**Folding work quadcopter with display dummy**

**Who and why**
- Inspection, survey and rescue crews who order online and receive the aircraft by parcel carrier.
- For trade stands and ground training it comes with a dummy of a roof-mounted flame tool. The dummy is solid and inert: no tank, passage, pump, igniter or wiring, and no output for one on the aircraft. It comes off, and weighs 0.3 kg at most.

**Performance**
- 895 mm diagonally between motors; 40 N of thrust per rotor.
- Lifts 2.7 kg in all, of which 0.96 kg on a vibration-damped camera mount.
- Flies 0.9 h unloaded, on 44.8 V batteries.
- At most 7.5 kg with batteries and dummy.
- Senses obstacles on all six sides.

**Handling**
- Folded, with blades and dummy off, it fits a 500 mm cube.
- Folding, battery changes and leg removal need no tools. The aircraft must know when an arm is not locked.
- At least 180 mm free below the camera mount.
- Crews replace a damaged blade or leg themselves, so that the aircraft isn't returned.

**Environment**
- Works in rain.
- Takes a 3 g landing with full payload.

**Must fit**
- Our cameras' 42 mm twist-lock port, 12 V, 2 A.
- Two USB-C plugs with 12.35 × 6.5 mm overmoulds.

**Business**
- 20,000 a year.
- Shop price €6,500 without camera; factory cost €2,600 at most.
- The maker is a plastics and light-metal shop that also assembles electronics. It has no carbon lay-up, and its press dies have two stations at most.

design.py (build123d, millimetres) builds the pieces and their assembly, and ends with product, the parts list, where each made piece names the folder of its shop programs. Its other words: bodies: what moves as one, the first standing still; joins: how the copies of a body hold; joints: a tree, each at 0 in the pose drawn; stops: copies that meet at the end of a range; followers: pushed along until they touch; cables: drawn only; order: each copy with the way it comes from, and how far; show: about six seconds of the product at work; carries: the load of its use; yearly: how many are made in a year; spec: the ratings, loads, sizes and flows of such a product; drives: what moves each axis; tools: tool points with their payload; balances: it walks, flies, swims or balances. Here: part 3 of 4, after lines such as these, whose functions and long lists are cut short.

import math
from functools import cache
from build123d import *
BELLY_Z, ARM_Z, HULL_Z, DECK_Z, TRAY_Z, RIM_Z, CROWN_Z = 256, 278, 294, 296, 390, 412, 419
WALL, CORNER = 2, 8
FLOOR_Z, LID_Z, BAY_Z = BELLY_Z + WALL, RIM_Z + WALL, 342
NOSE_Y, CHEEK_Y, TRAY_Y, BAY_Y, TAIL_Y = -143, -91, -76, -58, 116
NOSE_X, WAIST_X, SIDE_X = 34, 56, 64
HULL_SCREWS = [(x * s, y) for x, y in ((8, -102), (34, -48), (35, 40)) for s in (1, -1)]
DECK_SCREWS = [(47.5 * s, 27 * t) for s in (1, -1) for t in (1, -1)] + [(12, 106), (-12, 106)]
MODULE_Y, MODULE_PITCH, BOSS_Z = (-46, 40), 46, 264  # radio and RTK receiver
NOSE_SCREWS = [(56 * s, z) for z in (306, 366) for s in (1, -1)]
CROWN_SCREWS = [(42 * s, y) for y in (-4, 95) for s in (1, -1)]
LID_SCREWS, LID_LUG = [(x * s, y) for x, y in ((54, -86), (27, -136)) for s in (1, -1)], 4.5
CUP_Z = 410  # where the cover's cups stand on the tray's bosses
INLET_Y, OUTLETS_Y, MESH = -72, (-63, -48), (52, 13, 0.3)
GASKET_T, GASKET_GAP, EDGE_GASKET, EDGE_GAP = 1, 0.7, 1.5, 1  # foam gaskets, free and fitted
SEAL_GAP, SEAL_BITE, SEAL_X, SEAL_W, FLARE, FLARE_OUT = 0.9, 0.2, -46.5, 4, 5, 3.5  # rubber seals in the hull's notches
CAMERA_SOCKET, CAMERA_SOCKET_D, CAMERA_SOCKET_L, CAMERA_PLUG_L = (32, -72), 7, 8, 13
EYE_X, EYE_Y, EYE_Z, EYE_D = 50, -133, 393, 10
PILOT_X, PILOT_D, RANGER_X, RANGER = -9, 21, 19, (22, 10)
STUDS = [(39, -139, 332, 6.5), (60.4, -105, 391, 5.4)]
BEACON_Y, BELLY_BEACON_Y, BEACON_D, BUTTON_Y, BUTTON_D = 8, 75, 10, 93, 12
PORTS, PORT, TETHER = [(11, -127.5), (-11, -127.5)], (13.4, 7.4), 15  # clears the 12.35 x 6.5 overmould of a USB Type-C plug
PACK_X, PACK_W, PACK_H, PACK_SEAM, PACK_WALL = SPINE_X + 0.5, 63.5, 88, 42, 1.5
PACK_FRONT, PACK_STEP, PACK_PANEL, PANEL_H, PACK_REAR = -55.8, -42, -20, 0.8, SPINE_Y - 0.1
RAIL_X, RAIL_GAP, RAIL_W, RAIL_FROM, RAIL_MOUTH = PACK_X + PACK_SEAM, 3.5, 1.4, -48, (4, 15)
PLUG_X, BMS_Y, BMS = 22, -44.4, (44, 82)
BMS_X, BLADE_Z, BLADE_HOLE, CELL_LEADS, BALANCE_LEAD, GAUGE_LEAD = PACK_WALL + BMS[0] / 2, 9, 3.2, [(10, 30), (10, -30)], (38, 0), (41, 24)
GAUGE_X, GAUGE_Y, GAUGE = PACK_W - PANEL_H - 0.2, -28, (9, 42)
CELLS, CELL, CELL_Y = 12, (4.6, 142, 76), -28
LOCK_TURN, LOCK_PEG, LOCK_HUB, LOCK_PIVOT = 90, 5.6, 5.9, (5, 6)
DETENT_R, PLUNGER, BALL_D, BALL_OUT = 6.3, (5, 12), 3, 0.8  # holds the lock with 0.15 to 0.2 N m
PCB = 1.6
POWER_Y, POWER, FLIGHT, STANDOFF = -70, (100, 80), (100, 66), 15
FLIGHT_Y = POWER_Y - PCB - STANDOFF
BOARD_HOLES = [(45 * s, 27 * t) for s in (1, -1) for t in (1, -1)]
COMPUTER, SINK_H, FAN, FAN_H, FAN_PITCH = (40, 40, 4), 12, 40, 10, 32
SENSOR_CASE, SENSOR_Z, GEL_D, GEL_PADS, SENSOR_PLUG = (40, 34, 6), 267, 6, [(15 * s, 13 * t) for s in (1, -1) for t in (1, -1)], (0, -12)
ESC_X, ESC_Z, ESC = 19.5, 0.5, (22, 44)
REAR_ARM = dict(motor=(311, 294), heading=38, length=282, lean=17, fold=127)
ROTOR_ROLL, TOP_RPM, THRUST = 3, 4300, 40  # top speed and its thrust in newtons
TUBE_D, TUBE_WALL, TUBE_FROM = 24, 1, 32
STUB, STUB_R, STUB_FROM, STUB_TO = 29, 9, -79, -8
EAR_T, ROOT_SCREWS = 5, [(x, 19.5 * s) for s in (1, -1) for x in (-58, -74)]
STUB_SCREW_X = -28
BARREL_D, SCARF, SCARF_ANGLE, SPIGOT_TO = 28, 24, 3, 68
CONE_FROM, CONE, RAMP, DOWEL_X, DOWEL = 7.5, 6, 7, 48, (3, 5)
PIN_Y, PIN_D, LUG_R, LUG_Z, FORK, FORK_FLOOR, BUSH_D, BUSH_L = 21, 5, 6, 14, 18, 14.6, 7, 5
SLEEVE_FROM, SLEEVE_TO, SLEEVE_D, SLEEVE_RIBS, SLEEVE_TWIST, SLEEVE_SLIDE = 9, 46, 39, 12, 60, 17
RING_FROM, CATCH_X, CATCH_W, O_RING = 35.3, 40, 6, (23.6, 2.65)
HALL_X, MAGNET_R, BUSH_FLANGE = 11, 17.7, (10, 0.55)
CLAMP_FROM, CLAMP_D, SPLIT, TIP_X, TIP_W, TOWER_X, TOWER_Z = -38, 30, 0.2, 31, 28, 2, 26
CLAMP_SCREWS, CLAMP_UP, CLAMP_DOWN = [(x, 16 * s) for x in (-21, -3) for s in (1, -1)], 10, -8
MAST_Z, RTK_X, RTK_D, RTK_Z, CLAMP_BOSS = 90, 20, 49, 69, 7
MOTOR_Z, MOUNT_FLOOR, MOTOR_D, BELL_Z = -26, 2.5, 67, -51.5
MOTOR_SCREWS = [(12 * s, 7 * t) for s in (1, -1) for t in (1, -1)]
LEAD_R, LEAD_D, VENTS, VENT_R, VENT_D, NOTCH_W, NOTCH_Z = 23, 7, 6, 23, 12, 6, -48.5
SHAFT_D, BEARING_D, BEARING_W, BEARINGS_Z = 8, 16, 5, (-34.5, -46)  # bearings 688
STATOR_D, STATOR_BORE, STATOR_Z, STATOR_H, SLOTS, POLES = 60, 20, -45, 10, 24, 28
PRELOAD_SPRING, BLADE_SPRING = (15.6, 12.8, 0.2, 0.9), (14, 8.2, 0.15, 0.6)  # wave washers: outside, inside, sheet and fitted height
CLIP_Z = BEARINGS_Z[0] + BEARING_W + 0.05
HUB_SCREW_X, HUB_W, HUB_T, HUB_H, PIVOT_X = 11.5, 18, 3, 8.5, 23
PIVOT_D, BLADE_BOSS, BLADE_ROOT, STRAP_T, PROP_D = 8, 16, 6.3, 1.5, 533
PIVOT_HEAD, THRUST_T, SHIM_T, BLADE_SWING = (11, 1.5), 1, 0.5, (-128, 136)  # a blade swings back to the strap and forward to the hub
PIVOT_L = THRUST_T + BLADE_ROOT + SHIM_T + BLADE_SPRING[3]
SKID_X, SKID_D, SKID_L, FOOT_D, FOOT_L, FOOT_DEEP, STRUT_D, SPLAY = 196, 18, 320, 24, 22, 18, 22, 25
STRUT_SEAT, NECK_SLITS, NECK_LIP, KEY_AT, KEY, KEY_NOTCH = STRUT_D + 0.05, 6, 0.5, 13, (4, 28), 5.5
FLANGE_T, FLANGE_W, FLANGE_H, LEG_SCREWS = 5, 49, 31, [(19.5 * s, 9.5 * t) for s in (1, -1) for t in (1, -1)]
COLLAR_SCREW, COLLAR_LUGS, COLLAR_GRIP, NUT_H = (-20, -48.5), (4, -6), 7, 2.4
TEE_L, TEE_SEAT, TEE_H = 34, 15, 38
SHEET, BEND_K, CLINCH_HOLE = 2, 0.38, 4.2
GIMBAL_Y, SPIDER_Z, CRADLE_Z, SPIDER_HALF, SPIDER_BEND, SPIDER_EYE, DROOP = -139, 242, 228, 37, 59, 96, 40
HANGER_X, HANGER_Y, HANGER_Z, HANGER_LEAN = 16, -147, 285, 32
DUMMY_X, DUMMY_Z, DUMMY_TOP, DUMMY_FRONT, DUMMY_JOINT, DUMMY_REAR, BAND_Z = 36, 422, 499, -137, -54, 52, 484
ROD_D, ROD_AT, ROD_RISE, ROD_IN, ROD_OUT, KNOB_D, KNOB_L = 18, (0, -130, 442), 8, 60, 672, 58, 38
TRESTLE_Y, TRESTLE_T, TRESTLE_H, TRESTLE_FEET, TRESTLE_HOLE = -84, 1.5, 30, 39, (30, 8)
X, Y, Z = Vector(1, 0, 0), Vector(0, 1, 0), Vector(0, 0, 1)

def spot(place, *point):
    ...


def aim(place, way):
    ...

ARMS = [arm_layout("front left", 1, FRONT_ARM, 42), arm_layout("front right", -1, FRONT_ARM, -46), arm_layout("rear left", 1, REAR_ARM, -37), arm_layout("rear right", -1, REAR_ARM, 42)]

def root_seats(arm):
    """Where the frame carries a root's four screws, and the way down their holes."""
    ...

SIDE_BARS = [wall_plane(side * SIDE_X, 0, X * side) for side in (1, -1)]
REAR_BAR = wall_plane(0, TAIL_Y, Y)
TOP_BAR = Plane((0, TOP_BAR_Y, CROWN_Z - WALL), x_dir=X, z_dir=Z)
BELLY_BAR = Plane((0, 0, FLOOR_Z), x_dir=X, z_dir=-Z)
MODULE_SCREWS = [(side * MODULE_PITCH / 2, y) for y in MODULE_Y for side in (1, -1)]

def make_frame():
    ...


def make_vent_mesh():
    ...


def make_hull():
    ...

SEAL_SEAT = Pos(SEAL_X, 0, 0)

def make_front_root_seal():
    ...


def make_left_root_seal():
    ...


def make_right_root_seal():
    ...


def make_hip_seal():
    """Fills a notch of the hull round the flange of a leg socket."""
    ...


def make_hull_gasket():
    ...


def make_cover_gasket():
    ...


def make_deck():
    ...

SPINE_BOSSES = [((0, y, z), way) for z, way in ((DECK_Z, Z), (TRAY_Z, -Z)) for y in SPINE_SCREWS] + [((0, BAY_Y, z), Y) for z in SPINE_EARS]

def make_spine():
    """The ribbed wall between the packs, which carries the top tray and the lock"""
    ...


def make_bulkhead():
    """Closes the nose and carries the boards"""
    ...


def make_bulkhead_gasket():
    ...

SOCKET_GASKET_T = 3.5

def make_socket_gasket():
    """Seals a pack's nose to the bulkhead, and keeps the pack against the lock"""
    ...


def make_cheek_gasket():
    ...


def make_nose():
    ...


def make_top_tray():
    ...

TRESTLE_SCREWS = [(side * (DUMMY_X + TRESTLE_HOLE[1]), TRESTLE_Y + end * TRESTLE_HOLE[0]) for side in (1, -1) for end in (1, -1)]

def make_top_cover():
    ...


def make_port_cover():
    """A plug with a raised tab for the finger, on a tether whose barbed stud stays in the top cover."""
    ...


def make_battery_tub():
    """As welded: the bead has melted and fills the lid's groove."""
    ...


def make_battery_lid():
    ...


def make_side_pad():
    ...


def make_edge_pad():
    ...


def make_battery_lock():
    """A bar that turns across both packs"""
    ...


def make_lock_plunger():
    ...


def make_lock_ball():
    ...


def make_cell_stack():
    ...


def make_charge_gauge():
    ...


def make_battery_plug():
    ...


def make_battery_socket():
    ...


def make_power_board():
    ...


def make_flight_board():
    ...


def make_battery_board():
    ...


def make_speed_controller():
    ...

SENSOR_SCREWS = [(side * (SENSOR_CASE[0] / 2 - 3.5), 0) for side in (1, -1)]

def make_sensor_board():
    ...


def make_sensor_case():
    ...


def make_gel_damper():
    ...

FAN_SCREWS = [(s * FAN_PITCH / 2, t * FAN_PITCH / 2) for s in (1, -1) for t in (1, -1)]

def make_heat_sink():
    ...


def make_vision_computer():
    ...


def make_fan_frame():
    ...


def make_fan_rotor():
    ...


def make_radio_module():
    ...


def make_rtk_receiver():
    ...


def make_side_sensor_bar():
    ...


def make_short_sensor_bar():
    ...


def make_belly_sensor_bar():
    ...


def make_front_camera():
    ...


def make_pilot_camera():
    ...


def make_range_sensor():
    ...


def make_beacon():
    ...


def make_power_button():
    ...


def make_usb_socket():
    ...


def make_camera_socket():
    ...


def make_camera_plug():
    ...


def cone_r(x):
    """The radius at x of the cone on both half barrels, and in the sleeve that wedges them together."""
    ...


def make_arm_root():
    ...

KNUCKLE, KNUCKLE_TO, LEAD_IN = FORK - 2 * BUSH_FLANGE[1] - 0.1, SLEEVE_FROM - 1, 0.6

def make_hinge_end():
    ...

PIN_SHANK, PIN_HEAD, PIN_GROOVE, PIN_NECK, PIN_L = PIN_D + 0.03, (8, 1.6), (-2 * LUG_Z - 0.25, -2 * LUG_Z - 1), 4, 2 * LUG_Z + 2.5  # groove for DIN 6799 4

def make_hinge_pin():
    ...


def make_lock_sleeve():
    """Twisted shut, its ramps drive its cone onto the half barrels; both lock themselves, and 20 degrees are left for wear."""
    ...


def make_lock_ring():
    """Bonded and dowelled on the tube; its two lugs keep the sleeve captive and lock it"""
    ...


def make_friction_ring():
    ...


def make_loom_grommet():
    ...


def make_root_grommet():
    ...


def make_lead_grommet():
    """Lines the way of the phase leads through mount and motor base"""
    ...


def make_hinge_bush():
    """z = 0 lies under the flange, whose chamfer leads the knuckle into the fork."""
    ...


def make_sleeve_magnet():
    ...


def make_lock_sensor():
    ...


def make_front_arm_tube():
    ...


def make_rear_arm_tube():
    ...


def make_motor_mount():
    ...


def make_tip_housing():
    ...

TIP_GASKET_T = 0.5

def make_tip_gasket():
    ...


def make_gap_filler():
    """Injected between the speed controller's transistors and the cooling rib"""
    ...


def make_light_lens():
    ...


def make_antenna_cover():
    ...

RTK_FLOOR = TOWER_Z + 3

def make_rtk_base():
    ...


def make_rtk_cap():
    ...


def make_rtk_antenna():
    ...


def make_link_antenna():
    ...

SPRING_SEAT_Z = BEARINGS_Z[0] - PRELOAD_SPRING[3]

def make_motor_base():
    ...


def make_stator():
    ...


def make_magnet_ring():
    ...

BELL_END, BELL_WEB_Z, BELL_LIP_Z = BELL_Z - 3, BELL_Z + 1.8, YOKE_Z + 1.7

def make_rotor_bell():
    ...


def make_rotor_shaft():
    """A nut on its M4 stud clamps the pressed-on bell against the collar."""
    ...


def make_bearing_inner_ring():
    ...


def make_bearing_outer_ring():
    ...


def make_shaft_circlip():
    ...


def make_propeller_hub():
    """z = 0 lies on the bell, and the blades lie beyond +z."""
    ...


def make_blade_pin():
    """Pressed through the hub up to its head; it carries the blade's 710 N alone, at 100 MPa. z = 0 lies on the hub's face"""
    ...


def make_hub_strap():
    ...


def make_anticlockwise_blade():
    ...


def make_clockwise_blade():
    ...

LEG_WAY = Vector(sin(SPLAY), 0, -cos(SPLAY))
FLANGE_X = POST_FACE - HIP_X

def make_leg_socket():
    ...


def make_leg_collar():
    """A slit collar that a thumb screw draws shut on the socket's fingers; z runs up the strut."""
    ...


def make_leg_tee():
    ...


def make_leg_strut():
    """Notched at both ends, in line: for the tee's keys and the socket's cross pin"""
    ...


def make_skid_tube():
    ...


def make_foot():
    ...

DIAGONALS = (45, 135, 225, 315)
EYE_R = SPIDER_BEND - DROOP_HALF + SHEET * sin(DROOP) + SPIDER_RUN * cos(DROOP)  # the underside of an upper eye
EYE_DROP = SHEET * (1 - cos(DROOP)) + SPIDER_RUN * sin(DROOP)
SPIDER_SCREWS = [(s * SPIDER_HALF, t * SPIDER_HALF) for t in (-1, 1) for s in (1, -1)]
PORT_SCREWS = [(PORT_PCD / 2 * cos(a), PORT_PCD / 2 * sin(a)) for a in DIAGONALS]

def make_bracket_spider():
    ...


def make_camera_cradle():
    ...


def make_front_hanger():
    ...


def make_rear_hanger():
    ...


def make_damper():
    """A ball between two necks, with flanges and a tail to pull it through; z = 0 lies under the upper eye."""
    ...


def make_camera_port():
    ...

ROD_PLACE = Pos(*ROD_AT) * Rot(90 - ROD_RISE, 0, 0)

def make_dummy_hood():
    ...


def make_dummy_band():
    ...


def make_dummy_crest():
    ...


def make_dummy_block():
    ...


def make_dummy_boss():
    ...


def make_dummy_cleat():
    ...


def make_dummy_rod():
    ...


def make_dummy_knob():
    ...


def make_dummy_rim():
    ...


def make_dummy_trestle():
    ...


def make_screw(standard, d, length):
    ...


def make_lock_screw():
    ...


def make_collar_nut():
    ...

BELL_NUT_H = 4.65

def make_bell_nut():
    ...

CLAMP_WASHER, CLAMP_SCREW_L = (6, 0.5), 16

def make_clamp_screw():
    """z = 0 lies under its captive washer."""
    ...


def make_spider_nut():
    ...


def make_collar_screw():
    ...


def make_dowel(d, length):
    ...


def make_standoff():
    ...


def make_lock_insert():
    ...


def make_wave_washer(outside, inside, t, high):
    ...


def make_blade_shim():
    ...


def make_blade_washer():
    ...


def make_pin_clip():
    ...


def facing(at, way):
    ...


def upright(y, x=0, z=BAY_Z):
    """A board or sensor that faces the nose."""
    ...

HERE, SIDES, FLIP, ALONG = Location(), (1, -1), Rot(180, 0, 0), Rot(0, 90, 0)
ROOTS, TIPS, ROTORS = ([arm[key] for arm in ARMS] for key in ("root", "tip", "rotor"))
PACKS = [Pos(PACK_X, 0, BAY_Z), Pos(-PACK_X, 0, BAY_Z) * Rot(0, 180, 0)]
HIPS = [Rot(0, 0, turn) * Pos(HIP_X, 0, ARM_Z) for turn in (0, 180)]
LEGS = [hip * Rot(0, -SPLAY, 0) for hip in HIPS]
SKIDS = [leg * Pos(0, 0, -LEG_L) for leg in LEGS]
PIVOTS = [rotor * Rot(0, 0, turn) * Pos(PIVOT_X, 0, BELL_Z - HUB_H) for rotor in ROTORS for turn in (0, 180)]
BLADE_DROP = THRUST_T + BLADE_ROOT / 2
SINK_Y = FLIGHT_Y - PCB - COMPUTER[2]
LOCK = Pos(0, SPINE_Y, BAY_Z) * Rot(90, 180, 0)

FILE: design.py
DAMPERS = [Pos(0, GIMBAL_Y, SPIDER_Z) * Rot(0, 0, a) * Pos(EYE_R, 0, -EYE_DROP) * Rot(0, DROOP, 0) for a in DIAGONALS]
ANTENNA_X = 19.5
CELL_X, CELL_MIDDLE = PACK_WALL + CELLS * CELL[0] / 2, CELL_Y + CELL[1] / 2
EDGE_PADS = [*(Plane((CELL_X + 1, CELL_MIDDLE, side * (PACK_H / 2 - PACK_WALL)), X, -Z * side).location for side in SIDES), Plane((CELL_X + 1, PACK_REAR - PACK_WALL, 0), X, -Y).location]

if __name__ == "__main__":
    root, hinge_end, pin, clip, bush = make_arm_root(), make_hinge_end(), make_hinge_pin(), make_pin_clip(), make_hinge_bush()
    sleeve, lock_ring, friction_ring, magnet, lock_sensor = make_lock_sleeve(), make_lock_ring(), make_friction_ring(), make_sleeve_magnet(), make_lock_sensor()
    front_tube, rear_tube, mount, housing, lens, controller = make_front_arm_tube(), make_rear_arm_tube(), make_motor_mount(), make_tip_housing(), make_light_lens(), make_speed_controller()
    antenna_cover, link_antenna, rtk_base, rtk_antenna, rtk_cap = make_antenna_cover(), make_link_antenna(), make_rtk_base(), make_rtk_antenna(), make_rtk_cap()
    motor_base, stator, magnet_ring, bell, shaft, circlip = make_motor_base(), make_stator(), make_magnet_ring(), make_rotor_bell(), make_rotor_shaft(), make_shaft_circlip()
    inner_ring, outer_ring, hub, strap, washer = make_bearing_inner_ring(), make_bearing_outer_ring(), make_propeller_hub(), make_hub_strap(), make_blade_washer()
    clockwise, anticlockwise, blade_pin, shim, blade_spring = make_clockwise_blade(), make_anticlockwise_blade(), make_blade_pin(), make_blade_shim(), make_wave_washer(*BLADE_SPRING)
    preload_spring, bell_nut, arm_dowel, leg_key = make_wave_washer(*PRELOAD_SPRING), make_bell_nut(), make_dowel(*DOWEL), make_dowel(*KEY)
    front_seal, hip_seal, cheek_gasket, socket_gasket, tip_gasket = make_front_root_seal(), make_hip_seal(), make_cheek_gasket(), make_socket_gasket(), make_tip_gasket()
    side_pad, edge_pad, gel_damper, root_grommet = make_side_pad(), make_edge_pad(), make_gel_damper(), make_root_grommet()
    leg_socket, collar, strut, tee, skid, foot = make_leg_socket(), make_leg_collar(), make_leg_strut(), make_leg_tee(), make_skid_tube(), make_foot()
    tub, lid, cells, battery_board, plug, gauge, socket = make_battery_tub(), make_battery_lid(), make_cell_stack(), make_battery_board(), make_battery_plug(), make_charge_gauge(), make_battery_socket()
    side_bar, short_bar, front_camera, beacon, usb, port_cover = make_side_sensor_bar(), make_short_sensor_bar(), make_front_camera(), make_beacon(), make_usb_socket(), make_port_cover()
    damper, trestle, cleat, collar_nut, spider_nut, standoff = make_damper(), make_dummy_trestle(), make_dummy_cleat(), make_collar_nut(), make_spider_nut(), make_standoff()
    loom_grommet, lead_grommet, gap_filler, vent_mesh, nose_screw = make_loom_grommet(), make_lead_grommet(), make_gap_filler(), make_vent_mesh(), make_screw("TAPPING", 2.2, 9.5)
    m3x6, m3x8, m3x10, m3x16, m3x20 = (make_screw("ISO7380", 3, length) for length in (6, 8, 10, 16, 20))
    root_screw, collar_screw, clamp_screw = make_screw("ISO4762", 3, 10), make_collar_screw(), make_clamp_screw()
    blade_screw, stub_screw = make_screw("ISO7380", 4, 8), make_screw("ISO7380", 2.5, 3)
    deck_screw, port_screw, shell_screw, small_screw = make_screw("ISO10642", 3, 8), make_screw("ISO7380", 2.5, 6), make_screw("TAPPING", 2.9, 9.5), make_screw("TAPPING", 2.2, 6.5)
    assembly = Compound(children=[
        HERE * make_frame(),  # Frame-1
        HERE * make_hull(),  # Hull-1
        HERE * make_deck(),  # Deck-1
        HERE * make_spine(),  # Spine-1
        HERE * make_bulkhead(),  # Bulkhead-1
        HERE * make_nose(),  # Nose-1
        HERE * make_top_tray(),  # Top tray-1
        HERE * make_top_cover(),  # Top cover-1
        *[place * vent_mesh for place in (Pos(0, INLET_Y, FLOOR_Z), *(Pos(0, y, RIM_Z) * FLIP for y in OUTLETS_Y))],  # Vent mesh
        Pos(0, 0, HULL_Z) * make_hull_gasket(),  # Hull gasket-1
        Pos(0, 0, RIM_Z - GASKET_T) * make_cover_gasket(),  # Cover gasket-1
        upright(BAY_Y, 0, 0) * make_bulkhead_gasket(),  # Bulkhead gasket-1
        *[Plane.YZ.offset(side * (SIDE_X - 1.3) - WALL / 2).location * cheek_gasket for side in SIDES],  # Cheek gasket
        *[upright(BAY_Y + SOCKET_GASKET_T, side * (PACK_X + PLUG_X)) * socket_gasket for side in SIDES],  # Socket gasket
        *[place * SEAL_SEAT * front_seal for place in (ROOTS[0], ROOTS[1] * FLIP)],  # Front root seal
        ROOTS[2] * SEAL_SEAT * make_left_root_seal(),  # Left root seal-1
        ROOTS[3] * SEAL_SEAT * make_right_root_seal(),  # Right root seal-1
        *[hip * Plane.YZ.offset(FLANGE_X + FLANGE_T + 1.2 - SEAL_W).location * hip_seal for hip in HIPS],  # Hip seal
        Pos(*CAMERA_SOCKET, BELLY_Z) * make_camera_socket(),  # Camera socket-1
        Pos(*CAMERA_SOCKET, BELLY_Z) * make_camera_plug(),  # Camera plug-1
        *[Pos(x, y, BELLY_Z) * FLIP * m3x8 for x, y in HULL_SCREWS[2:]],  # Hull screw
        *[Pos(x, y, DECK_Z) * deck_screw for x, y in DECK_SCREWS],  # Deck screw
        *[facing(Vector(at) - way * WALL, -way) * shell_screw for at, way in SPINE_BOSSES],  # Spine screw
        *[facing((x, BAY_Y, z), Y) * nose_screw for x, z in NOSE_SCREWS],  # Nose screw
        *[upright(y, side * x, z) * small_screw for x, y, z, d in STUDS for side in SIDES],  # Stud screw
        *[Pos(x, y, CUP_Z + WALL) * shell_screw for x, y in CROWN_SCREWS],  # Crown screw
        *[Pos(x, y, LID_Z) * small_screw for x, y in LID_SCREWS],  # Cover screw
        *[Pos(x, y, LID_Z) * port_cover for x, y in PORTS],  # Port cover
        *[Pos(x, y, RIM_Z) * usb for x, y in PORTS],  # USB socket
        Pos(0, BUTTON_Y, CROWN_Z) * make_power_button(),  # Power button-1
        *[place * beacon for place in (Pos(0, BEACON_Y, CROWN_Z - WALL), Pos(0, BELLY_BEACON_Y, FLOOR_Z) * FLIP)],  # Beacon
        *[plane.location * side_bar for plane in SIDE_BARS],  # Side sensor bar
        *[plane.location * short_bar for plane in (REAR_BAR, TOP_BAR)],  # Short sensor bar
        BELLY_BAR.location * make_belly_sensor_bar(),  # Belly sensor bar-1
        *[upright(EYE_Y + WALL, side * EYE_X, EYE_Z) * front_camera for side in SIDES],  # Front camera
        upright(NOSE_Y + WALL, PILOT_X, EYE_Z) * make_pilot_camera(),  # Pilot camera-1
        upright(NOSE_Y + WALL, RANGER_X, EYE_Z) * Rot(0, 0, 90) * make_range_sensor(),  # Range sensor-1
        upright(POWER_Y) * make_power_board(),  # Power board-1

        *[upright(POWER_Y, side * (PACK_X + PLUG_X)) * FLIP * socket for side in SIDES],  # Battery socket
        *[upright(POWER_Y - PCB, x, BAY_Z + z) * standoff for x, z in BOARD_HOLES],  # Standoff
        *[facing((x, BAY_Y, BAY_Z + z), Y) * m3x20 for x, z in BOARD_HOLES],  # Stack screw
        upright(FLIGHT_Y) * make_flight_board(),  # Flight board-1
        *[upright(FLIGHT_Y - PCB, x, BAY_Z + z) * m3x6 for x, z in BOARD_HOLES],  # Board screw
        upright(FLIGHT_Y - PCB) * make_vision_computer(),  # Vision computer-1
        upright(SINK_Y) * make_heat_sink(),  # Heat sink-1
        upright(SINK_Y - SINK_H) * make_fan_frame(),  # Fan frame-1
        upright(SINK_Y - SINK_H) * make_fan_rotor(),  # Fan rotor-1
        *[upright(SINK_Y - SINK_H - FAN_H, x, BAY_Z + z) * m3x16 for x, z in FAN_SCREWS],  # Fan screw
        Pos(0, MODULE_Y[0], BOSS_Z) * make_radio_module(),  # Radio module-1
        Pos(0, MODULE_Y[1], BOSS_Z) * make_rtk_receiver(),  # RTK receiver-1
        *[Pos(x, y, BOSS_Z + PCB) * m3x6 for x, y in MODULE_SCREWS],  # Module screw
        *[Pos(x, y, FLOOR_Z + WALL) * gel_damper for x, y in GEL_PADS],  # Gel damper
        Pos(0, 0, SENSOR_Z) * make_sensor_case(),  # Sensor case-1
        Pos(0, 0, SENSOR_Z + SENSOR_CASE[2]) * make_sensor_board(),  # Sensor board-1
        *[Pos(x, y, SENSOR_Z + SENSOR_CASE[2] + PCB) * port_screw for x, y in SENSOR_SCREWS],  # Sensor screw
        *[pack * tub for pack in PACKS],  # Battery tub
        *[pack * lid for pack in PACKS],  # Battery lid
        *[pack * Pos(PACK_WALL, CELL_Y, 0) * cells for pack in PACKS],  # Cell stack
        *[pack * place * edge_pad for pack in PACKS for place in EDGE_PADS],  # Edge pad
        *[pack * Plane((PACK_W - PACK_WALL, CELL_MIDDLE + 4, 0), Y, -X).location * side_pad for pack in PACKS],  # Side pad
        *[pack * upright(BMS_Y, BMS_X, 0) * battery_board for pack in PACKS],  # Battery board
        *[pack * upright(BMS_Y - PCB, PLUG_X, 0) * plug for pack in PACKS],  # Battery plug
        *[pack * Pos(GAUGE_X, GAUGE_Y, 0) * Plane.YZ.location * gauge for pack in PACKS],  # Charge gauge
        LOCK * make_lock_insert(),  # Lock insert-1
        LOCK * make_battery_lock(),  # Battery lock-1
        LOCK * Pos(0, -DETENT_R, 0) * make_lock_plunger(),  # Lock plunger-1
        LOCK * Pos(0, -DETENT_R, 0) * make_lock_ball(),  # Lock ball-1
        LOCK * make_lock_screw(),  # Lock screw-1
        *[place * root for place in ROOTS],  # Arm root
        *[facing(seat - down * EAR_T, -down) * root_screw for seats, down in map(root_seats, ARMS) for seat in seats],  # Root screw
        *[place * facing((STUB_SCREW_X, 0, side * STUB / 2), Z * side) * stub_screw for place in ROOTS for side in SIDES],  # Stub screw
        *[place * Pos(STUB_FROM, 0, 0) * ALONG * root_grommet for place in ROOTS],  # Root grommet
        *[place * facing((HALL_X, 0.4 - cone_r(HALL_X), 0), Y) * lock_sensor for place in ROOTS],  # Lock sensor
        *[place * Pos(0, PIN_Y, LUG_Z) * pin for place in ROOTS],  # Hinge pin
        *[place * Pos(0, PIN_Y, LUG_Z + PIN_GROOVE[1] + 0.03) * Rot(0, 0, -90) * clip for place in ROOTS],  # Pin clip
        *[place * hinge_end for place in ROOTS],  # Hinge end
        *[place * facing((0, PIN_Y, side * KNUCKLE / 2), Z * side) * bush for place in ROOTS for side in SIDES],  # Hinge bush
        *[place * Pos(SCARF, 0, 0) * ALONG * loom_grommet for place in ROOTS],  # Loom grommet
        *[place * sleeve for place in ROOTS],  # Lock sleeve
        *[place * Pos(SLEEVE_FROM, -MAGNET_R, 0) * ALONG * magnet for place in ROOTS],  # Sleeve magnet
        *[place * Pos((TUBE_FROM + RING_FROM) / 2, 0, 0) * ALONG * friction_ring for place in ROOTS],  # Friction ring
        *[place * lock_ring for place in ROOTS],  # Lock ring
        *[place * facing((DOWEL_X, 0.3 - BARREL_D / 2, 0), Y) * arm_dowel for place in ROOTS],  # Arm dowel
        *[tip * front_tube for tip in TIPS[:2]],  # Front arm tube
        *[tip * rear_tube for tip in TIPS[2:]],  # Rear arm tube
        *[tip * mount for tip in TIPS],  # Motor mount
        *[tip * housing for tip in TIPS],  # Tip housing
        *[tip * turn * Pos(0, 0, -TIP_GASKET_T / 2) * tip_gasket for tip in TIPS for turn in (HERE, FLIP)],  # Tip gasket
        *[tip * Pos(x, y, CLAMP_UP) * clamp_screw for tip in TIPS for x, y in CLAMP_SCREWS],  # Clamp screw
        *[tip * Pos(ESC_X, 0, ESC_Z) * Plane.YZ.location * controller for tip in TIPS],  # Speed controller
        *[tip * gap_filler for tip in TIPS],  # Gap filler
        *[tip * Pos(TIP_X + 0.1, 0, 0) * Plane.YZ.location * lens for tip in TIPS],  # Light lens
        *[tip * Pos(ANTENNA_X, 0, TOWER_Z) * link_antenna for tip in TIPS[:2]],  # Link antenna
        *[tip * antenna_cover for tip in TIPS[:2]],  # Antenna cover
        *[tip * rtk_base for tip in TIPS[2:]],  # RTK base
        *[tip * Pos(RTK_X, 0, RTK_FLOOR) * rtk_antenna for tip in TIPS[2:]],  # RTK antenna
        *[tip * Pos(RTK_X, 0, RTK_FLOOR) * rtk_cap for tip in TIPS[2:]],  # RTK cap
        *[tip * motor_base for tip in TIPS],  # Motor base
        *[tip * Pos(x, y, MOTOR_Z + MOUNT_FLOOR) * m3x8 for tip in TIPS for x, y in MOTOR_SCREWS],  # Motor screw
        *[tip * Pos(LEAD_R, 0, MOTOR_Z + MOUNT_FLOOR) * lead_grommet for tip in TIPS],  # Lead grommet
        *[tip * stator for tip in TIPS],  # Stator
        *[tip * Pos(0, 0, z) * outer_ring for tip in TIPS for z in BEARINGS_Z],  # Bearing outer ring
        *[tip * Pos(0, 0, z) * inner_ring for tip in TIPS for z in BEARINGS_Z],  # Bearing inner ring
        *[tip * Pos(0, 0, SPRING_SEAT_Z) * preload_spring for tip in TIPS],  # Preload washer
        *[rotor * shaft for rotor in ROTORS],  # Rotor shaft
        *[rotor * Pos(0, 0, CLIP_Z) * circlip for rotor in ROTORS],  # Shaft circlip
        *[rotor * bell for rotor in ROTORS],  # Rotor bell
        *[rotor * Pos(0, 0, BELL_END) * FLIP * bell_nut for rotor in ROTORS],  # Bell nut
        *[rotor * magnet_ring for rotor in ROTORS],  # Magnet ring
        *[rotor * Pos(0, 0, BELL_Z) * FLIP * hub for rotor in ROTORS],  # Propeller hub
        *[rotor * Pos(side * HUB_SCREW_X, 0, BELL_Z - HUB_T) * FLIP * m3x8 for rotor in ROTORS for side in SIDES],  # Hub screw
        *[pivot * Pos(0, 0, -BLADE_DROP) * clockwise for k, pivot in enumerate(PIVOTS) if ARMS[k // 2]["hand"] < 0],  # Clockwise blade
        *[pivot * Pos(0, 0, -BLADE_DROP) * anticlockwise for k, pivot in enumerate(PIVOTS) if ARMS[k // 2]["hand"] > 0],  # Anticlockwise blade
        *[pivot * blade_pin for pivot in PIVOTS],  # Blade pin
        *[pivot * FLIP * washer for pivot in PIVOTS],  # Blade washer
        *[pivot * Pos(0, 0, -THRUST_T - BLADE_ROOT) * FLIP * shim for pivot in PIVOTS],  # Blade shim
        *[pivot * Pos(0, 0, -PIVOT_L) * blade_spring for pivot in PIVOTS],  # Wave washer
        *[rotor * Pos(0, 0, BELL_Z - HUB_H - PIVOT_L - STRAP_T) * strap for rotor in ROTORS],  # Hub strap
        *[pivot * Pos(0, 0, -PIVOT_L - STRAP_T) * FLIP * blade_screw for pivot in PIVOTS],  # Blade screw
        *[hip * leg_socket for hip in HIPS],  # Leg socket
        *[hip * Pos(FLANGE_X + FLANGE_T - 1, y, z) * ALONG * m3x10 for hip in HIPS for y, z in LEG_SCREWS],  # Leg screw
        *[hip * facing(LEG_WAY * KEY_AT - Y * KEY[1] / 2, Y) * leg_key for hip in HIPS],  # Leg key
        *[leg * collar for leg in LEGS],  # Leg collar
        *[leg * facing((COLLAR_SCREW[0], COLLAR_LUGS[0], COLLAR_SCREW[1]), Y) * collar_screw for leg in LEGS],  # Collar screw
        *[leg * facing((COLLAR_SCREW[0], COLLAR_LUGS[1], COLLAR_SCREW[1]), Y) * collar_nut for leg in LEGS],  # Collar nut
        *[place * Pos(0, 0, TEE_SEAT) * strut for place in SKIDS],  # Leg strut
        *[place * tee for place in SKIDS],  # Leg tee
        *[place * Pos(0, SKID_L / 2, 0) * Rot(90, 0, 0) * skid for place in SKIDS],  # Skid tube
        *[place * facing((0, side * (SKID_L / 2 - FOOT_DEEP), 0), Y * side) * foot for place in SKIDS for side in SIDES],  # Foot
        upright(HANGER_Y, 0, HANGER_Z) * make_front_hanger(),  # Front hanger-1
        *[upright(HANGER_Y - SHEET, side * HANGER_X, HANGER_Z) * shell_screw for side in SIDES],  # Front hanger screw
        Pos(0, GIMBAL_Y + SPIDER_HALF, BELLY_Z - SHEET) * make_rear_hanger(),  # Rear hanger-1
        *[Pos(x, y, BELLY_Z - SHEET) * FLIP * m3x10 for x, y in HULL_SCREWS[:2]],  # Rear hanger screw
        Pos(0, GIMBAL_Y, SPIDER_Z) * make_bracket_spider(),  # Bracket spider-1
        *[Pos(x, GIMBAL_Y + y, SPIDER_Z) * FLIP * m3x8 for x, y in SPIDER_SCREWS],  # Spider screw
        *[Pos(x, GIMBAL_Y + y, SPIDER_Z + 2 * SHEET) * spider_nut for x, y in SPIDER_SCREWS],  # Spider nut
        *[place * damper for place in DAMPERS],  # Damper
        Pos(0, GIMBAL_Y, CRADLE_Z) * make_camera_cradle(),  # Camera cradle-1
        Pos(0, GIMBAL_Y, CRADLE_Z) * make_camera_port(),  # Camera port-1
        *[Pos(x, GIMBAL_Y + y, CRADLE_Z + SHEET) * port_screw for x, y in PORT_SCREWS],  # Port screw
        *[Plane((side * DUMMY_X, TRESTLE_Y, LID_Z + 2 * TRESTLE_T), x_dir=Y * side, z_dir=X * side).location * trestle for side in SIDES],  # Dummy trestle
        *[Pos(x, y, LID_Z + TRESTLE_T) * shell_screw for x, y in TRESTLE_SCREWS],  # Trestle screw
        HERE * make_dummy_hood(),  # Dummy hood-1
        Pos(0, 0, BAND_Z) * make_dummy_band(),  # Dummy band-1
        HERE * make_dummy_crest(),  # Dummy crest-1
        HERE * make_dummy_block(),  # Dummy block-1
        Pos(0, 20, DUMMY_TOP) * make_dummy_boss(),  # Dummy boss-1
        *[Plane((side * DUMMY_X, -44, 465), x_dir=Y, z_dir=X * side).location * cleat for side in SIDES],  # Dummy cleat
        ROD_PLACE * make_dummy_rod(),  # Dummy rod-1
        ROD_PLACE * Pos(0, 0, ROD_OUT) * make_dummy_knob(),  # Dummy knob-1
        ROD_PLACE * Pos(0, 0, ROD_OUT + KNOB_L - 8) * make_dummy_rim(),  # Dummy rim-1
    ])


# The product


def made(name, material, finish, **more):
    return {name: dict(folder=name.lower().replace(" ", "_"), material=material, finish=finish, **more)}


def bought(name, what, material, finish, grams, **more):
    return {name: dict(bought=what, material=material, finish=finish, grams=grams, **more)}


def standard(what, *names):
    return {name: dict(bought=what, finish="blackened steel") for name in names}


def thread(d, pitch, start, end, male=False):
    return {"male": male, "d": d, "pitch": pitch, "from": start, "to": end}


def copies(name, count, group=0):
    return [f"{name}-{group * count + k + 1}" for k in range(count)]


def put(names, way, travel=30):
    return {"put": [names] if isinstance(names, str) else names, "from": way, "travel": travel}


def built(name, first, steps, way, travel):
    """A sub-assembly, and its way into place."""
    return [{"group": name, "steps": [{"put": [first]}, *steps]}, put("@" + name, way, travel)]


GREY, BLACK, DARK, CARBON, GLASS, SEAL = "#a2a4a8 plastic", "#1f2022 plastic", "#2b2b2e plastic", "#303134 plastic", "#101216 plastic", "#9a9ca0 rubber"
MOTOR_KIT, FAN_UNIT = "frameless brushless outrunner motor 6010, 24N28P, 130 KV, 50 V 16 A", "cooling fan with brushless motor 40 x 10, 5 V 1 W"
PLUNGER_UNIT = "spring ball plunger 5 x 12, smooth, stroke 0.9, 15 to 22 N"
pieces = {
    **made("Frame", "aluminium A380", "aluminium"),
    **made("Hull", "PC-ABS", GREY), **made("Nose", "PC-ABS", GREY), **made("Top tray", "PC-ABS", GREY), **made("Top cover", "PC-ABS", GREY),
    **made("Deck", "PA6-GF30", GREY), **made("Spine", "PA6-GF30", BLACK), **made("Bulkhead", "PA6-GF30", BLACK),
    **made("Port cover", "silicone", "black rubber"), **made("Hip seal", "silicone", SEAL), **made("Front root seal", "silicone", SEAL), **made("Left root seal", "silicone", SEAL), **made("Right root seal", "silicone", SEAL),
    **made("Loom grommet", "silicone", "black rubber"), **made("Root grommet", "silicone", "black rubber"), **made("Tip gasket", "silicone", "black rubber"),
    **made("Hull gasket", "foam", "black rubber"), **made("Cover gasket", "foam", "black rubber"), **made("Bulkhead gasket", "foam", "black rubber"), **made("Cheek gasket", "foam", "black rubber"),
    **made("Socket gasket", "foam", "black rubber"), **made("Side pad", "foam", "black rubber"), **made("Edge pad", "foam", "black rubber"),
    **made("Battery tub", "PC-ABS V0", DARK, set=True), **made("Battery lid", "PC-ABS V0", DARK), **made("Battery lock", "PA6-GF30", BLACK),
    **made("Power board", "FR4", "green"), **made("Flight board", "FR4", "green"), **made("Battery board", "FR4", "green"), **made("Speed controller", "FR4", "green"),
    **made("Sensor board", "FR4", "green"), **made("Sensor case", "zinc", "zinc"), **made("Heat sink", "aluminium 6063-T6", "black anodised"),
    **made("Arm root", "aluminium A380", "#9a9ca0 paint"), **made("Hinge end", "aluminium A380", "#7d7f83 paint"), **made("Hinge pin", "stainless steel 420", "stainless steel"),
    **made("Lock sleeve", "PA6-GF30", BLACK), **made("Lock ring", "PA6-GF30", BLACK),
    **made("Motor mount", "aluminium A380", "#232426 paint"), **made("Tip housing", "PA6-GF30", BLACK), **made("Light lens", "PC", "#c9ccd0 plastic"),
    **made("Antenna cover", "ASA", BLACK), **made("RTK base", "ASA", BLACK), **made("RTK cap", "ASA", "#3c3d40 plastic"),
    **made("Motor base", "aluminium 6061-T6", "black anodised"), **made("Rotor bell", "aluminium 6061-T6", "black anodised"), **made("Rotor shaft", "stainless steel 303", "stainless steel"),
    **made("Propeller hub", "aluminium 6061-T6", "black anodised"), **made("Hub strap", "aluminium 5052-H32", "black anodised"), **made("Blade pin", "stainless steel 304", "stainless steel"),
    **made("Clockwise blade", "PA6-GF30", DARK), **made("Anticlockwise blade", "PA6-GF30", DARK),
    **made("Leg socket", "aluminium A380", "#7d7f83 paint"), **made("Leg collar", "PA6-GF30", BLACK), **made("Leg tee", "PA6-GF30", BLACK), **made("Foot", "rubber EPDM", "black rubber"),
    **made("Front hanger", "aluminium 5052-H32", "#45474a paint"), **made("Rear hanger", "aluminium 5052-H32", "#45474a paint"),
    **made("Bracket spider", "aluminium 5052-H32", "#45474a paint"), **made("Camera cradle", "aluminium 5052-H32", "#45474a paint"), **made("Damper", "silicone", "black rubber"),
    **made("Dummy trestle", "aluminium 5052-H32", "#e0574a paint"), **made("Dummy hood", "foam", BLACK), **made("Dummy crest", "foam", BLACK), **made("Dummy block", "foam", "white plastic"),
    **made("Dummy boss", "foam", BLACK), **made("Dummy cleat", "foam", DARK), **made("Dummy knob", "foam", DARK), **made("Dummy band", "acrylic", "#7be86a plastic"),
    **made("Dummy rod", "spruce", "#262628 paint"), **made("Dummy rim", "ABS", BLACK),
    **bought("Front arm tube", "roll-wrapped carbon tube 24 x 22, cut 282 long and drilled", "carbon fibre", CARBON, 32),
    **bought("Rear arm tube", "roll-wrapped carbon tube 24 x 22, cut 250 long and drilled", "carbon fibre", CARBON, 28),
    **bought("Leg strut", "roll-wrapped carbon tube 22 h9 x 20, cut 268.5 long and notched", "carbon fibre", CARBON, 27),
    **bought("Skid tube", "roll-wrapped carbon tube 18 x 16, 320 long", "carbon fibre", CARBON, 26),
    **bought("Stator", MOTOR_KIT, "copper on silicon steel", "copper", 125), **bought("Magnet ring", MOTOR_KIT, "steel and NdFeB", "blackened steel", 50),
    **bought("Hinge bush", "flanged friction bush for hinges 5 x 7 x 5, 0.7 N m on a pin of 5.03", "spring steel and PTFE", "bronze", 0.9),
    **bought("Lead grommet", "flanged cable grommet 7 x 5.6 x 7.5", "silicone", "black rubber", 0.2),
    **bought("Gap filler", "two-part thermal gap filler, 5 W/mK, 0.5 ml", "silicone", "grey rubber", 1.5),
    **bought("Gel damper", "silicone gel damper 6 x 7, 0.16 N/mm, self-adhesive", "silicone", "#9fc4d8 rubber", 0.2),
    **bought("Camera socket", "sealed round panel socket 7, six contacts, 2 A, with lead", "PBT and plated copper", BLACK, 1.5),
    **bought("Camera plug", "sealed round push-pull plug 8, six contacts, 2 A, on the camera port's lead", "PBT and plated copper", BLACK, 2),
    **bought("Vent mesh", "water-repellent vent mesh 52 x 13 x 0.3, with adhesive rim", "polyester", BLACK, 0.1),
    **bought("Wave washer", "wave spring washer 8 x 14 x 0.15, for 8 mm shaft, 25 N at 0.6, 1.3 free", "spring steel", "blackened spring steel", 0.12, flexible=True),
    **bought("Preload washer", "wave spring washer for bearing, 15.6 x 12.8 x 0.2, 20 N at 0.9, 1.8 free", "spring steel", "blackened spring steel", 0.1, flexible=True),
    **bought("Lock plunger", PLUNGER_UNIT, "stainless steel", "stainless steel", 1.2), **bought("Lock ball", PLUNGER_UNIT, "stainless steel, hardened", "stainless steel", 0.1),
    **bought("Lock sensor", "Hall switch 3 x 3.2, 3.3 V, potted, with lead", "epoxy", BLACK, 0.2),
    **bought("Shaft circlip", "shaft circlip DIN 471 8 x 0.8, groove 7.6 x 0.9", "spring steel", "blackened spring steel", 0.24, flexible=True),
    **bought("Blade washer", "acetal thrust washer 8.2 x 15 x 1", "acetal", BLACK, 0.17), **bought("Blade shim", "shim ring 8 x 14 x 0.5, DIN 988", "stainless steel", "stainless steel", 0.4),
    **bought("Bell nut", "serrated flange nut DIN 6923 M4, flange 10", "steel", "blackened steel", 1.3, threads=[thread(4, 0.7, (0, 0, 0), (0, 0, BELL_NUT_H))]),
    **bought("Lock screw", "shoulder screw 5 x 6, M4, 12.9", "alloy steel 12.9", "blackened steel", 3.4, threads=[thread(4, 0.7, (0, 0, -2), (0, 0, -8), True)]),
    **bought("Standoff", "brass board pillar M3, 15 long, tapped through", "brass", "brass", 2.5, threads=[thread(3, 0.5, (0, 0, 0), (0, 0, STANDOFF))]),
    **bought("Cell stack", "high-energy lithium pouch cells, 4C, 12 in series, 44.8 V 7.5 Ah, with balance lead and thermistor", "lithium cells in foil", "aluminium", 1200),
    **bought("Battery plug", "blade connector plug 60 V 60 A, two power and three signal contacts", "PBT and plated copper", BLACK, 12),
    **bought("Battery socket", "blade connector socket 60 V 60 A, two power and three signal contacts", "PBT and plated copper", BLACK, 12),
    **bought("Charge gauge", "membrane key with four LEDs 9 x 42, 3.3 V, with tail", "polyester", "#3a3b3e plastic", 0.5),
    **bought("Vision computer", "vision processor module 40 x 40, 5 V 8 W, solder-down, with metal lid", "FR4 and nickel silver", "nickel", 18),
    **bought("Fan frame", FAN_UNIT, "pbt, glass-filled", BLACK, 10), **bought("Fan rotor", FAN_UNIT, "pbt, glass-filled", DARK, 7),
    **bought("Radio module", "video link and ADS-B radio module 2.4 / 5.8 GHz, four antenna ports, 5 V 4 W", "FR4 and nickel silver", "nickel", 22),
    **bought("RTK receiver", "two-antenna RTK receiver module with compass, 5 V 1 W", "FR4 and nickel silver", "nickel", 16),
    **bought("Link antenna", "printed dipole antenna 2.4 / 5.8 GHz on a foot", "FR4", "green", 3),
    **bought("RTK antenna", "helical GNSS antenna element 38 x 30 with link dipole", "FR4 and polyimide", "copper", 14),
    **bought("Side sensor bar", "stereo camera and range sensor module, base 116, 5 V 1 W", "aluminium and glass", GLASS, 20),
    **bought("Short sensor bar", "stereo camera and range sensor module, base 80, 5 V 1 W", "aluminium and glass", GLASS, 16),
    **bought("Belly sensor bar", "stereo camera and range sensor module, base 60, 5 V 1 W", "aluminium and glass", GLASS, 14),
    **bought("Front camera", "global-shutter camera module, lens 10, 5 V 0.4 W", "aluminium and glass", GLASS, 4),
    **bought("Pilot camera", "camera module 1080p, 145 degrees, 5 V 1 W", "aluminium and glass", GLASS, 16),
    **bought("Range sensor", "infrared time-of-flight sensor module, 5 V 0.3 W", "PC and glass", GLASS, 4),
    **bought("Beacon", "LED strobe 10 mm, 5 V 0.5 W", "PC", "white plastic", 2),
    **bought("Power button", "sealed push button 12 mm, momentary, two poles, 2 A", "PBT", DARK, 3),
    **bought("USB socket", "sealed USB-C socket with lead", "PBT and steel", "steel", 2),
    **bought("Camera port", "gimbal camera port 42 with twist lock, 12 V 2 A", "aluminium and PBT", "#45474a paint", 48, threads=[thread(2.5, 0.45, (x, y, 0), (x, y, -5.5)) for x, y in PORT_SCREWS]),
    "Bearing outer ring": {"bought": "BEARING 688"}, "Bearing inner ring": {"bought": "BEARING 688"}, "Friction ring": {"bought": "ORING 23.6x2.65"}, "Sleeve magnet": {"bought": "MAGNET 2x2"},
    "Lock insert": {"bought": "INSERT M4x8"}, "Pin clip": {"bought": "DIN6799 4"}, "Spider nut": {"bought": "CLINCH M3"}, "Leg key": {"bought": "ISO2338 4x28"},
    **bought("Collar screw", "knurled thumb screw M3 x 10, with collar, head 12 x 7.5", "steel", "blackened steel", 3.8, threads=[thread(3, 0.5, (0, 0, 0), (0, 0, -10), True)]),
    **bought("Clamp screw", "socket cap sems screw M2.5 x 16, 8.8, with captive washer 6 x 0.5", "steel", "blackened steel", 0.9, threads=[thread(2.5, 0.45, (0, 0, -1), (0, 0, CLAMP_WASHER[1] - CLAMP_SCREW_L), True)]),
    # Every metric screw and nut is bought with a locking patch, which its name here leaves out
    **standard("ISO7380 M3x6", "Board screw", "Module screw"), **standard("ISO7380 M3x8", "Hull screw", "Motor screw", "Hub screw", "Spider screw"),
    **standard("ISO7380 M3x10", "Leg screw", "Rear hanger screw"), **standard("ISO7380 M3x16", "Fan screw"), **standard("ISO7380 M3x20", "Stack screw"), **standard("ISO7380 M2.5x6", "Port screw", "Sensor screw"),
    **standard("ISO4762 M3x10", "Root screw"), **standard("ISO7380 M4x8", "Blade screw"), **standard("ISO10642 M3x8", "Deck screw"),
    **standard("TAPPING 2.9x9.5", "Spine screw", "Crown screw", "Front hanger screw", "Trestle screw"), **standard("TAPPING 2.2x6.5", "Stud screw", "Cover screw"), **standard("TAPPING 2.2x9.5", "Nose screw"),
    **standard("ISO7380 M2.5x3", "Stub screw"), **standard("ISO4032 M3", "Collar nut"), **standard("ISO2338 3x5", "Arm dowel"),
}

FAN_AT = Vector(0, SINK_Y - SINK_H, BAY_Z)
bodies = {"frame": ["Frame-1"], "battery lock": ["Battery lock-1"], "lock ball": ["Lock ball-1"], "fan": ["Fan rotor-1"]}
joints = [{"name": "battery lock", "type": "hinge", "on": "frame", "moves": "battery lock", "at": LOCK.position, "axis": Y, "range": [0, LOCK_TURN], "holds_by": ["Lock ball-1", "Battery lock-1"]},
          {"name": "lock ball", "type": "slide", "on": "frame", "moves": "lock ball", "at": spot(LOCK, 0, -DETENT_R, 0), "axis": Y, "range": [-BALL_OUT - 0.05, 0.05]},
          {"name": "fan", "type": "hinge", "on": "frame", "moves": "fan", "at": FAN_AT, "axis": -Y}]
stops = [{"joint": "battery lock", "at": at, "between": ["Battery lock-1", "Spine-1"]} for at in (0, LOCK_TURN)]
drives = [{"joint": "fan", "by": ["Fan frame-1", "Fan rotor-1"], "rated": 0.0005, "peak": 0.001, "speed": 36000}]
joins = [[name, host, "glue"] for host, names in {
    "Hull-1": ["Belly sensor bar-1", "Beacon-2", "Vent mesh-1", "Camera socket-1", "Hull gasket-1"], "Nose-1": [*copies("Front camera", 2), "Pilot camera-1", "Range sensor-1", *copies("Cheek gasket", 2)],
    "Bulkhead-1": ["Bulkhead gasket-1", *copies("Socket gasket", 2)], "Frame-1": copies("Gel damper", 4), "Sensor case-1": copies("Gel damper", 4), "Top tray-1": [*copies("Side sensor bar", 2), "Short sensor bar-1"],
    "Top cover-1": ["Short sensor bar-2", "Beacon-1", "Power button-1", "Vent mesh-2", "Vent mesh-3", "Cover gasket-1", *copies("USB socket", 2)], "Vision computer-1": ["Heat sink-1"],
    "Dummy hood-1": [*copies("Dummy trestle", 2), *copies("Dummy cleat", 2), "Dummy band-1", "Dummy crest-1", "Dummy block-1", "Dummy rod-1"],
    "Dummy block-1": ["Dummy boss-1"], "Dummy knob-1": ["Dummy rod-1", "Dummy rim-1"]}.items() for name in names]
joins += [["Vision computer-1", "Flight board-1", "solder"], ["Camera plug-1", "Camera socket-1", "press"], ["Lock plunger-1", "Spine-1", "glue"]]
joins += [["Lock insert-1", "Spine-1", "press"]]  # a knurled insert that is set with heat
joins += [[name, f"{end} hanger-1", "press"] for k, end in enumerate(("Front", "Rear")) for name in copies("Spider nut", 2, k)]
joins += [[name, "Power board-1", "solder"] for name in copies("Battery socket", 2)]
joins += [[name, "Top cover-1", "press"] for name in copies("Port cover", 2)]  # soft plugs, pulled by hand once the dummy is unscrewed
root_steps, arm_steps, propeller_steps, hip_steps, leg_steps, pack_steps = [], [], [], [], [], []
blades_out, sleeves_turned, sleeves_back = {}, {}, {}

for k, arm in enumerate(ARMS):
    n, name, hand = k + 1, arm["name"], arm["hand"]
    out, across, pin_way = (aim(arm["root"], way) for way in (X, Y, Z))
    up, down = aim(arm["tip"], Z), root_seats(arm)[1]
    tube = f"{'Front' if k < 2 else 'Rear'} arm tube-{k % 2 + 1}"
    blades = copies("Anticlockwise blade" if hand > 0 else "Clockwise blade", 2, k // 2)
    mast = [f"{piece}-{k % 2 + 1}" for piece in (("Link antenna", "Antenna cover") if k < 2 else ("RTK base", "RTK antenna", "RTK cap"))]
    outers, inners, bushes, pins, gaskets = (copies(piece, 2, k) for piece in ("Bearing outer ring", "Bearing inner ring", "Hinge bush", "Blade pin", "Tip gasket"))
    washers, shims, springs = (copies(piece, 2, k) for piece in ("Blade washer", "Blade shim", "Wave washer"))
    seal = [*copies("Front root seal", 2), "Left root seal-1", "Right root seal-1"][k]
    bodies[f"{name} arm"] = [*(f"{piece}-{n}" for piece in ("Hinge end", "Friction ring", "Lock ring", "Motor mount", "Tip housing", "Speed controller", "Light lens", "Motor base", "Stator", "Loom grommet", "Lead grommet", "Gap filler")),
                             f"Arm dowel-{n}", f"Preload washer-{n}", tube, *mast, *outers, *bushes, *gaskets, *copies("Clamp screw", 4, k), *copies("Motor screw", 4, k)]
    bodies[f"{name} sleeve"] = [f"Lock sleeve-{n}", f"Sleeve magnet-{n}"]
    bodies[f"{name} rotor"] = [*(f"{piece}-{n}" for piece in ("Rotor bell", "Rotor shaft", "Shaft circlip", "Magnet ring", "Propeller hub", "Hub strap", "Bell nut")),
                               *inners, *pins, *washers, *shims, *springs, *copies("Hub screw", 2, k), *copies("Blade screw", 2, k)]
    for j, blade in enumerate(blades):
        pivot, joint = PIVOTS[2 * k + j], f"{name} blade {j + 1}"
        bodies[joint] = [blade]
        joints.append({"name": joint, "type": "hinge", "on": f"{name} rotor", "moves": joint, "at": spot(pivot, 0, 0, -BLADE_DROP), "axis": up, "range": sorted(hand * end for end in BLADE_SWING), "holds_by": [shims[j], blade]})
        blades_out[joint] = math.copysign(85, aim(pivot, Y).dot(out))
    sleeves_turned[f"{name} sleeve.turn"], sleeves_back[f"{name} sleeve.slide"] = SLEEVE_TWIST, SLEEVE_SLIDE
    joints += [{"name": f"{name} fold", "type": "hinge", "on": "frame", "moves": f"{name} arm", "at": spot(arm["root"], 0, PIN_Y, 0), "axis": pin_way, "range": [0, arm["fold"]],
                "holds_by": [f"Hinge pin-{n}", bushes[0]]},
               {"name": f"{name} sleeve", "type": "turn-slide", "on": f"{name} arm", "moves": f"{name} sleeve", "at": spot(arm["root"], SCARF, 0, 0), "axis": out,
                "range": {"slide": [0, SLEEVE_SLIDE], "turn": [0, SLEEVE_TWIST]}, "after": {f"{name} sleeve.turn": SLEEVE_TWIST}, "holds_by": [f"Friction ring-{n}", f"Lock sleeve-{n}"]},
               {"name": f"{name} rotor", "type": "hinge", "on": f"{name} arm", "moves": f"{name} rotor", "at": spot(arm["tip"], 0, 0, STATOR_Z), "axis": up * hand}]
    stops.append({"joint": f"{name} fold", "at": 0, "between": [f"Hinge end-{n}", f"Arm root-{n}"]})
    drives.append({"joint": f"{name} rotor", "by": [f"Stator-{n}", f"Magnet ring-{n}"], "rated": 0.7, "peak": 1.15, "speed": 6 * TOP_RPM})  # 0.073 N m an ampere
    joins += [[a, b, "glue"] for a, b in ((tube, f"Hinge end-{n}"), (tube, f"Lock ring-{n}"), (f"Sleeve magnet-{n}", f"Lock sleeve-{n}"), (f"Lock sensor-{n}", f"Arm root-{n}"), (f"Stator-{n}", f"Motor base-{n}"),
                                          (f"Magnet ring-{n}", f"Rotor bell-{n}"), (f"Loom grommet-{n}", f"Hinge end-{n}"), (f"Lead grommet-{n}", f"Motor mount-{n}"), (f"Gap filler-{n}", f"Motor mount-{n}"),
                                          (f"Light lens-{n}", f"Tip housing-{n}"), (mast[0], f"Tip housing-{n}"), *((gasket, f"Motor mount-{n}") for gasket in gaskets))]
    joins += [[piece, f"Tip housing-{n}" if k < 2 else mast[0], "glue"] for piece in mast[1:]] + [[f"{piece}-{n}", tube, "clamp"] for piece in ("Motor mount", "Tip housing")]
    pressed = {"Rotor shaft": [*inners, f"Rotor bell-{n}"], "Hinge end": [*bushes, f"Arm dowel-{n}"], "Arm root": [f"Hinge pin-{n}", f"Root grommet-{n}", seal], "Propeller hub": pins}
    joins += [[piece, f"{host}-{n}", "press"] for host, group in pressed.items() for piece in group]
    root_steps += built(f"{name} root", f"Arm root-{n}", [{"put": [seal], "in_place": "threaded"}, put(f"Lock sensor-{n}", -across, 10),
                                                         *[put(screw, pin_way * side, 10) for screw, side in zip(copies("Stub screw", 2, k), SIDES)]], Z, 50)
    root_steps.append(put(copies("Root screw", 4, k), -down))
    # Each bearing is pressed on by its inner ring, so that no force passes through the balls.
    bell_steps = built(f"{name} bell", f"Rotor shaft-{n}", [
        put([outers[1], inners[1]], up), put(f"Rotor bell-{n}", -up), put(f"Bell nut-{n}", -up), put(f"Magnet ring-{n}", up)], -up, 40)
    drive_steps = built(f"{name} drive", f"Motor base-{n}", [
        put(f"Stator-{n}", -up), *bell_steps, put(f"Preload washer-{n}", up), put([outers[0], inners[0]], up), put(f"Shaft circlip-{n}", up, 10),
        put(f"Motor mount-{n}", up), put(copies("Motor screw", 4, k), up, 40), put(f"Lead grommet-{n}", up, 40), put(f"Speed controller-{n}", up),
        {"put": [f"Gap filler-{n}"], "in_place": "poured"}, put(gaskets, up, 10)], -up, 45)
    arm_steps += built(f"{name} arm", f"Hinge end-{n}", [
        put(bushes[0], pin_way), put(bushes[1], -pin_way), *built(f"{name} sleeve", f"Lock sleeve-{n}", [put(f"Sleeve magnet-{n}", -out, 10)], out, 70),
        put(tube, out, 50), put(f"Friction ring-{n}", out, 300), put(f"Lock ring-{n}", out, 300), put(f"Arm dowel-{n}", -across, 15), *drive_steps,
        put(f"Tip housing-{n}", up, 40), put(copies("Clamp screw", 4, k), up, 40), put(f"Light lens-{n}", out, 10),
        *[put(piece, up, 70) for piece in mast], put(f"Loom grommet-{n}", -out, 40)], out, 40)
    arm_steps += [put(f"Hinge pin-{n}", pin_way, 35), put(f"Pin clip-{n}", across, 8), {"put": [f"Root grommet-{n}"], "path": [-out * 3.1, Z * 40]}]
    propeller_steps += [*built(f"{name} hub", f"Propeller hub-{n}", [put(pins, up)], -up, 30), put(copies("Hub screw", 2, k), -up),
                        *[put(group, -up) for group in (washers, blades, shims, springs, f"Hub strap-{n}", copies("Blade screw", 2, k))]]

# An arm folds with its sleeve drawn back and the blades together; the rear arm of a side goes first.
for joint in joints:
    if joint["name"].endswith("fold"):
        end, side, _ = joint["name"].split()
        joint["after"] = {name: value for name, value in {**blades_out, **sleeves_turned, **sleeves_back}.items() if side in name}
        if end == "front":
            joint["after"][f"rear {side} fold"] = REAR_ARM["fold"]
joints.sort(key=lambda joint: "blade" in joint["name"])

for k, side in enumerate(("left", "right")):
    n, pack, outward, leg_up, leg_side = k + 1, f"{side} pack", X * SIDES[k], aim(LEGS[k], Z), aim(LEGS[k], Y)
    bodies[pack] = [f"{piece}-{n}" for piece in ("Battery tub", "Battery lid", "Cell stack", "Battery board", "Battery plug", "Charge gauge", "Side pad")] + copies("Edge pad", 3, k)
    joints.append({"name": pack, "type": "slide", "on": "frame", "moves": pack, "at": (SIDES[k] * RAIL_X, 0, BAY_Z), "axis": Y, "range": [0, 180], "comes_out": True, "after": {"battery lock": LOCK_TURN}})
    stops.append({"joint": pack, "at": 0, "between": [f"Battery plug-{n}", f"Battery socket-{n}"]})
    # A pack is welded shut by ultrasound, and is changed as a whole.
    joins += [[f"Battery lid-{n}", f"Battery tub-{n}", "weld"], [f"Cell stack-{n}", f"Battery tub-{n}", "glue"], [f"Battery board-{n}", f"Battery tub-{n}", "glue"],
              [f"Battery plug-{n}", f"Battery board-{n}", "solder"], [f"Charge gauge-{n}", f"Battery lid-{n}", "glue"],
              [f"Battery plug-{n}", f"Battery tub-{n}", "glue"], [f"Side pad-{n}", f"Battery lid-{n}", "glue"], *[[name, f"Cell stack-{n}", "glue"] for name in copies("Edge pad", 3, k)],
              [f"Leg key-{n}", f"Leg socket-{n}", "press"], [f"Hip seal-{n}", f"Leg socket-{n}", "press"], [f"Collar nut-{n}", f"Leg collar-{n}", "press"],
              [f"Leg collar-{n}", f"Leg socket-{n}", "snap"], [f"Leg collar-{n}", f"Leg socket-{n}", "clamp"], [f"Leg socket-{n}", f"Leg strut-{n}", "clamp"], [f"Leg strut-{n}", f"Leg tee-{n}", "glue"], [f"Skid tube-{n}", f"Leg tee-{n}", "glue"],
              *[[name, f"Skid tube-{n}", "press"] for name in copies("Foot", 2, k)]]
    # The gauge's tail is plugged in while the lid is still off.
    pack_steps += built(pack, f"Battery tub-{n}", [
        *built(f"{side} cells", f"Cell stack-{n}", [put(name, -aim(PACKS[k] * place, Z), 10) for name, place in zip(copies("Edge pad", 3, k), EDGE_PADS)], outward, 60),
        put(f"Battery board-{n}", outward, 60), put(f"Battery plug-{n}", -Y),
        *built(f"{side} lid", f"Battery lid-{n}", [put(f"Charge gauge-{n}", outward, 10), put(f"Side pad-{n}", -outward)], outward, 30)], Y, 200)
    hip_steps += [*built(f"{side} hip", f"Leg socket-{n}", [put(f"Leg key-{n}", leg_side), put(f"Hip seal-{n}", -outward, 10)], outward, 30), put(copies("Leg screw", 4, k), outward, 15)]
    feet = copies("Foot", 2, k)
    leg_steps += [put(f"Leg collar-{n}", -leg_up), put(f"Collar nut-{n}", -leg_side, 10), put(f"Collar screw-{n}", leg_side),
                  *built(f"{side} leg", f"Leg tee-{n}", [put(f"Skid tube-{n}", leg_side, 190), put(feet[0], leg_side), put(feet[1], -leg_side), put(f"Leg strut-{n}", leg_up)], -leg_up, 60)]

spine_screws = copies("Spine screw", len(SPINE_BOSSES))
# The arms go on while the body is open; their leads are plugged in before nose, tray and cover close it.
order = [
    {"put": ["Frame-1"]}, put(["Radio module-1", "RTK receiver-1"], Z, 40), put(copies("Module screw", 4), Z, 40), put(copies("Gel damper", 4), Z, 40),
    *built("sensor module", "Sensor case-1", [put("Sensor board-1", Z), put(copies("Sensor screw", 2), Z)], Z, 40), *root_steps, *arm_steps, *hip_steps,
    *built("hull", "Hull-1", [put(["Belly sensor bar-1", "Beacon-2", "Vent mesh-1"], Z, 50), put("Camera socket-1", -Z, 10)], -Z, 70), put(copies("Hull screw", 4), -Z), put("Hull gasket-1", Z),
    *built("cage", "Spine-1", [
        put("Lock insert-1", Y), put(["Lock plunger-1", "Lock ball-1"], Y), put("Deck-1", -Z), put(spine_screws[:3], -Z),
        *built("bulkhead", "Bulkhead-1", [put("Bulkhead gasket-1", -Y), put(copies("Socket gasket", 2), Y)], -Y, 30), put(spine_screws[6:], -Y),
        *built("power board", "Power board-1", [put(copies("Battery socket", 2), Y)], -Y, 30), put(copies("Stack screw", 4), Y), put(copies("Standoff", 4), -Y),
        *built("flight board", "Flight board-1", [put("Vision computer-1", -Y), put("Heat sink-1", -Y), put(["Fan frame-1", "Fan rotor-1"], -Y), put(copies("Fan screw", 4), -Y)], -Y, 30),
        put(copies("Board screw", 4), -Y)], Z, 30),
    put(copies("Deck screw", len(DECK_SCREWS)), Z),
    *built("nose", "Nose-1", [put([*copies("Front camera", 2), "Pilot camera-1", "Range sensor-1"], Y, 90), put(copies("Stud screw", 4), -Y), put(copies("Cheek gasket", 2), Y)], -Y, 100), put(copies("Nose screw", 4), Y),
    *built("tray", "Top tray-1", [put("Side sensor bar-1", -SIDE_BARS[0].z_dir, 5), put("Side sensor bar-2", -SIDE_BARS[1].z_dir, 5), put("Short sensor bar-1", -REAR_BAR.z_dir, 5)], Z, 40), put(spine_screws[3:6], Z),
    *built("cover", "Top cover-1", [put(["Short sensor bar-2", "Beacon-1", "Vent mesh-2", "Vent mesh-3", "Cover gasket-1", *copies("USB socket", 2)], -Z), put(["Power button-1", *copies("Port cover", 2)], Z)], Z, 30),
    put([*copies("Crown screw", 4), *copies("Cover screw", 4)], Z), *leg_steps,
    *built("front hanger", "Front hanger-1", [put(copies("Spider nut", 2), Z, 5)], -Y, 30), put(copies("Front hanger screw", 2), -Y),
    *built("rear hanger", "Rear hanger-1", [put(copies("Spider nut", 2, 1), Z, 5)], -Z, 30), put(copies("Rear hanger screw", 2), -Z), put("Bracket spider-1", -Z), put(copies("Spider screw", 4), -Z),
    *built("cradle", "Camera cradle-1", [put("Camera port-1", -Z), put(copies("Port screw", 4), Z), *[put(f"Damper-{k + 1}", aim(place, Z), 20) for k, place in enumerate(DAMPERS)]], -Z, 50),
    put("Camera plug-1", -Z, 10), *propeller_steps, *pack_steps, put("Battery lock-1", Y), put("Lock screw-1", Y),
    *built("dummy", "Dummy hood-1", [put("Dummy band-1", -Y, 50), put("Dummy block-1", Y), put(["Dummy crest-1", "Dummy boss-1"], Z), put("Dummy cleat-1", X), put("Dummy cleat-2", -X),
                                     put("Dummy trestle-1", X), put("Dummy trestle-2", -X), *[put(f"Dummy {piece}-1", aim(ROD_PLACE, Z), 80) for piece in ("rod", "knob", "rim")]], Z, 50),
    put(copies("Trestle screw", 4), Z, 15),
]
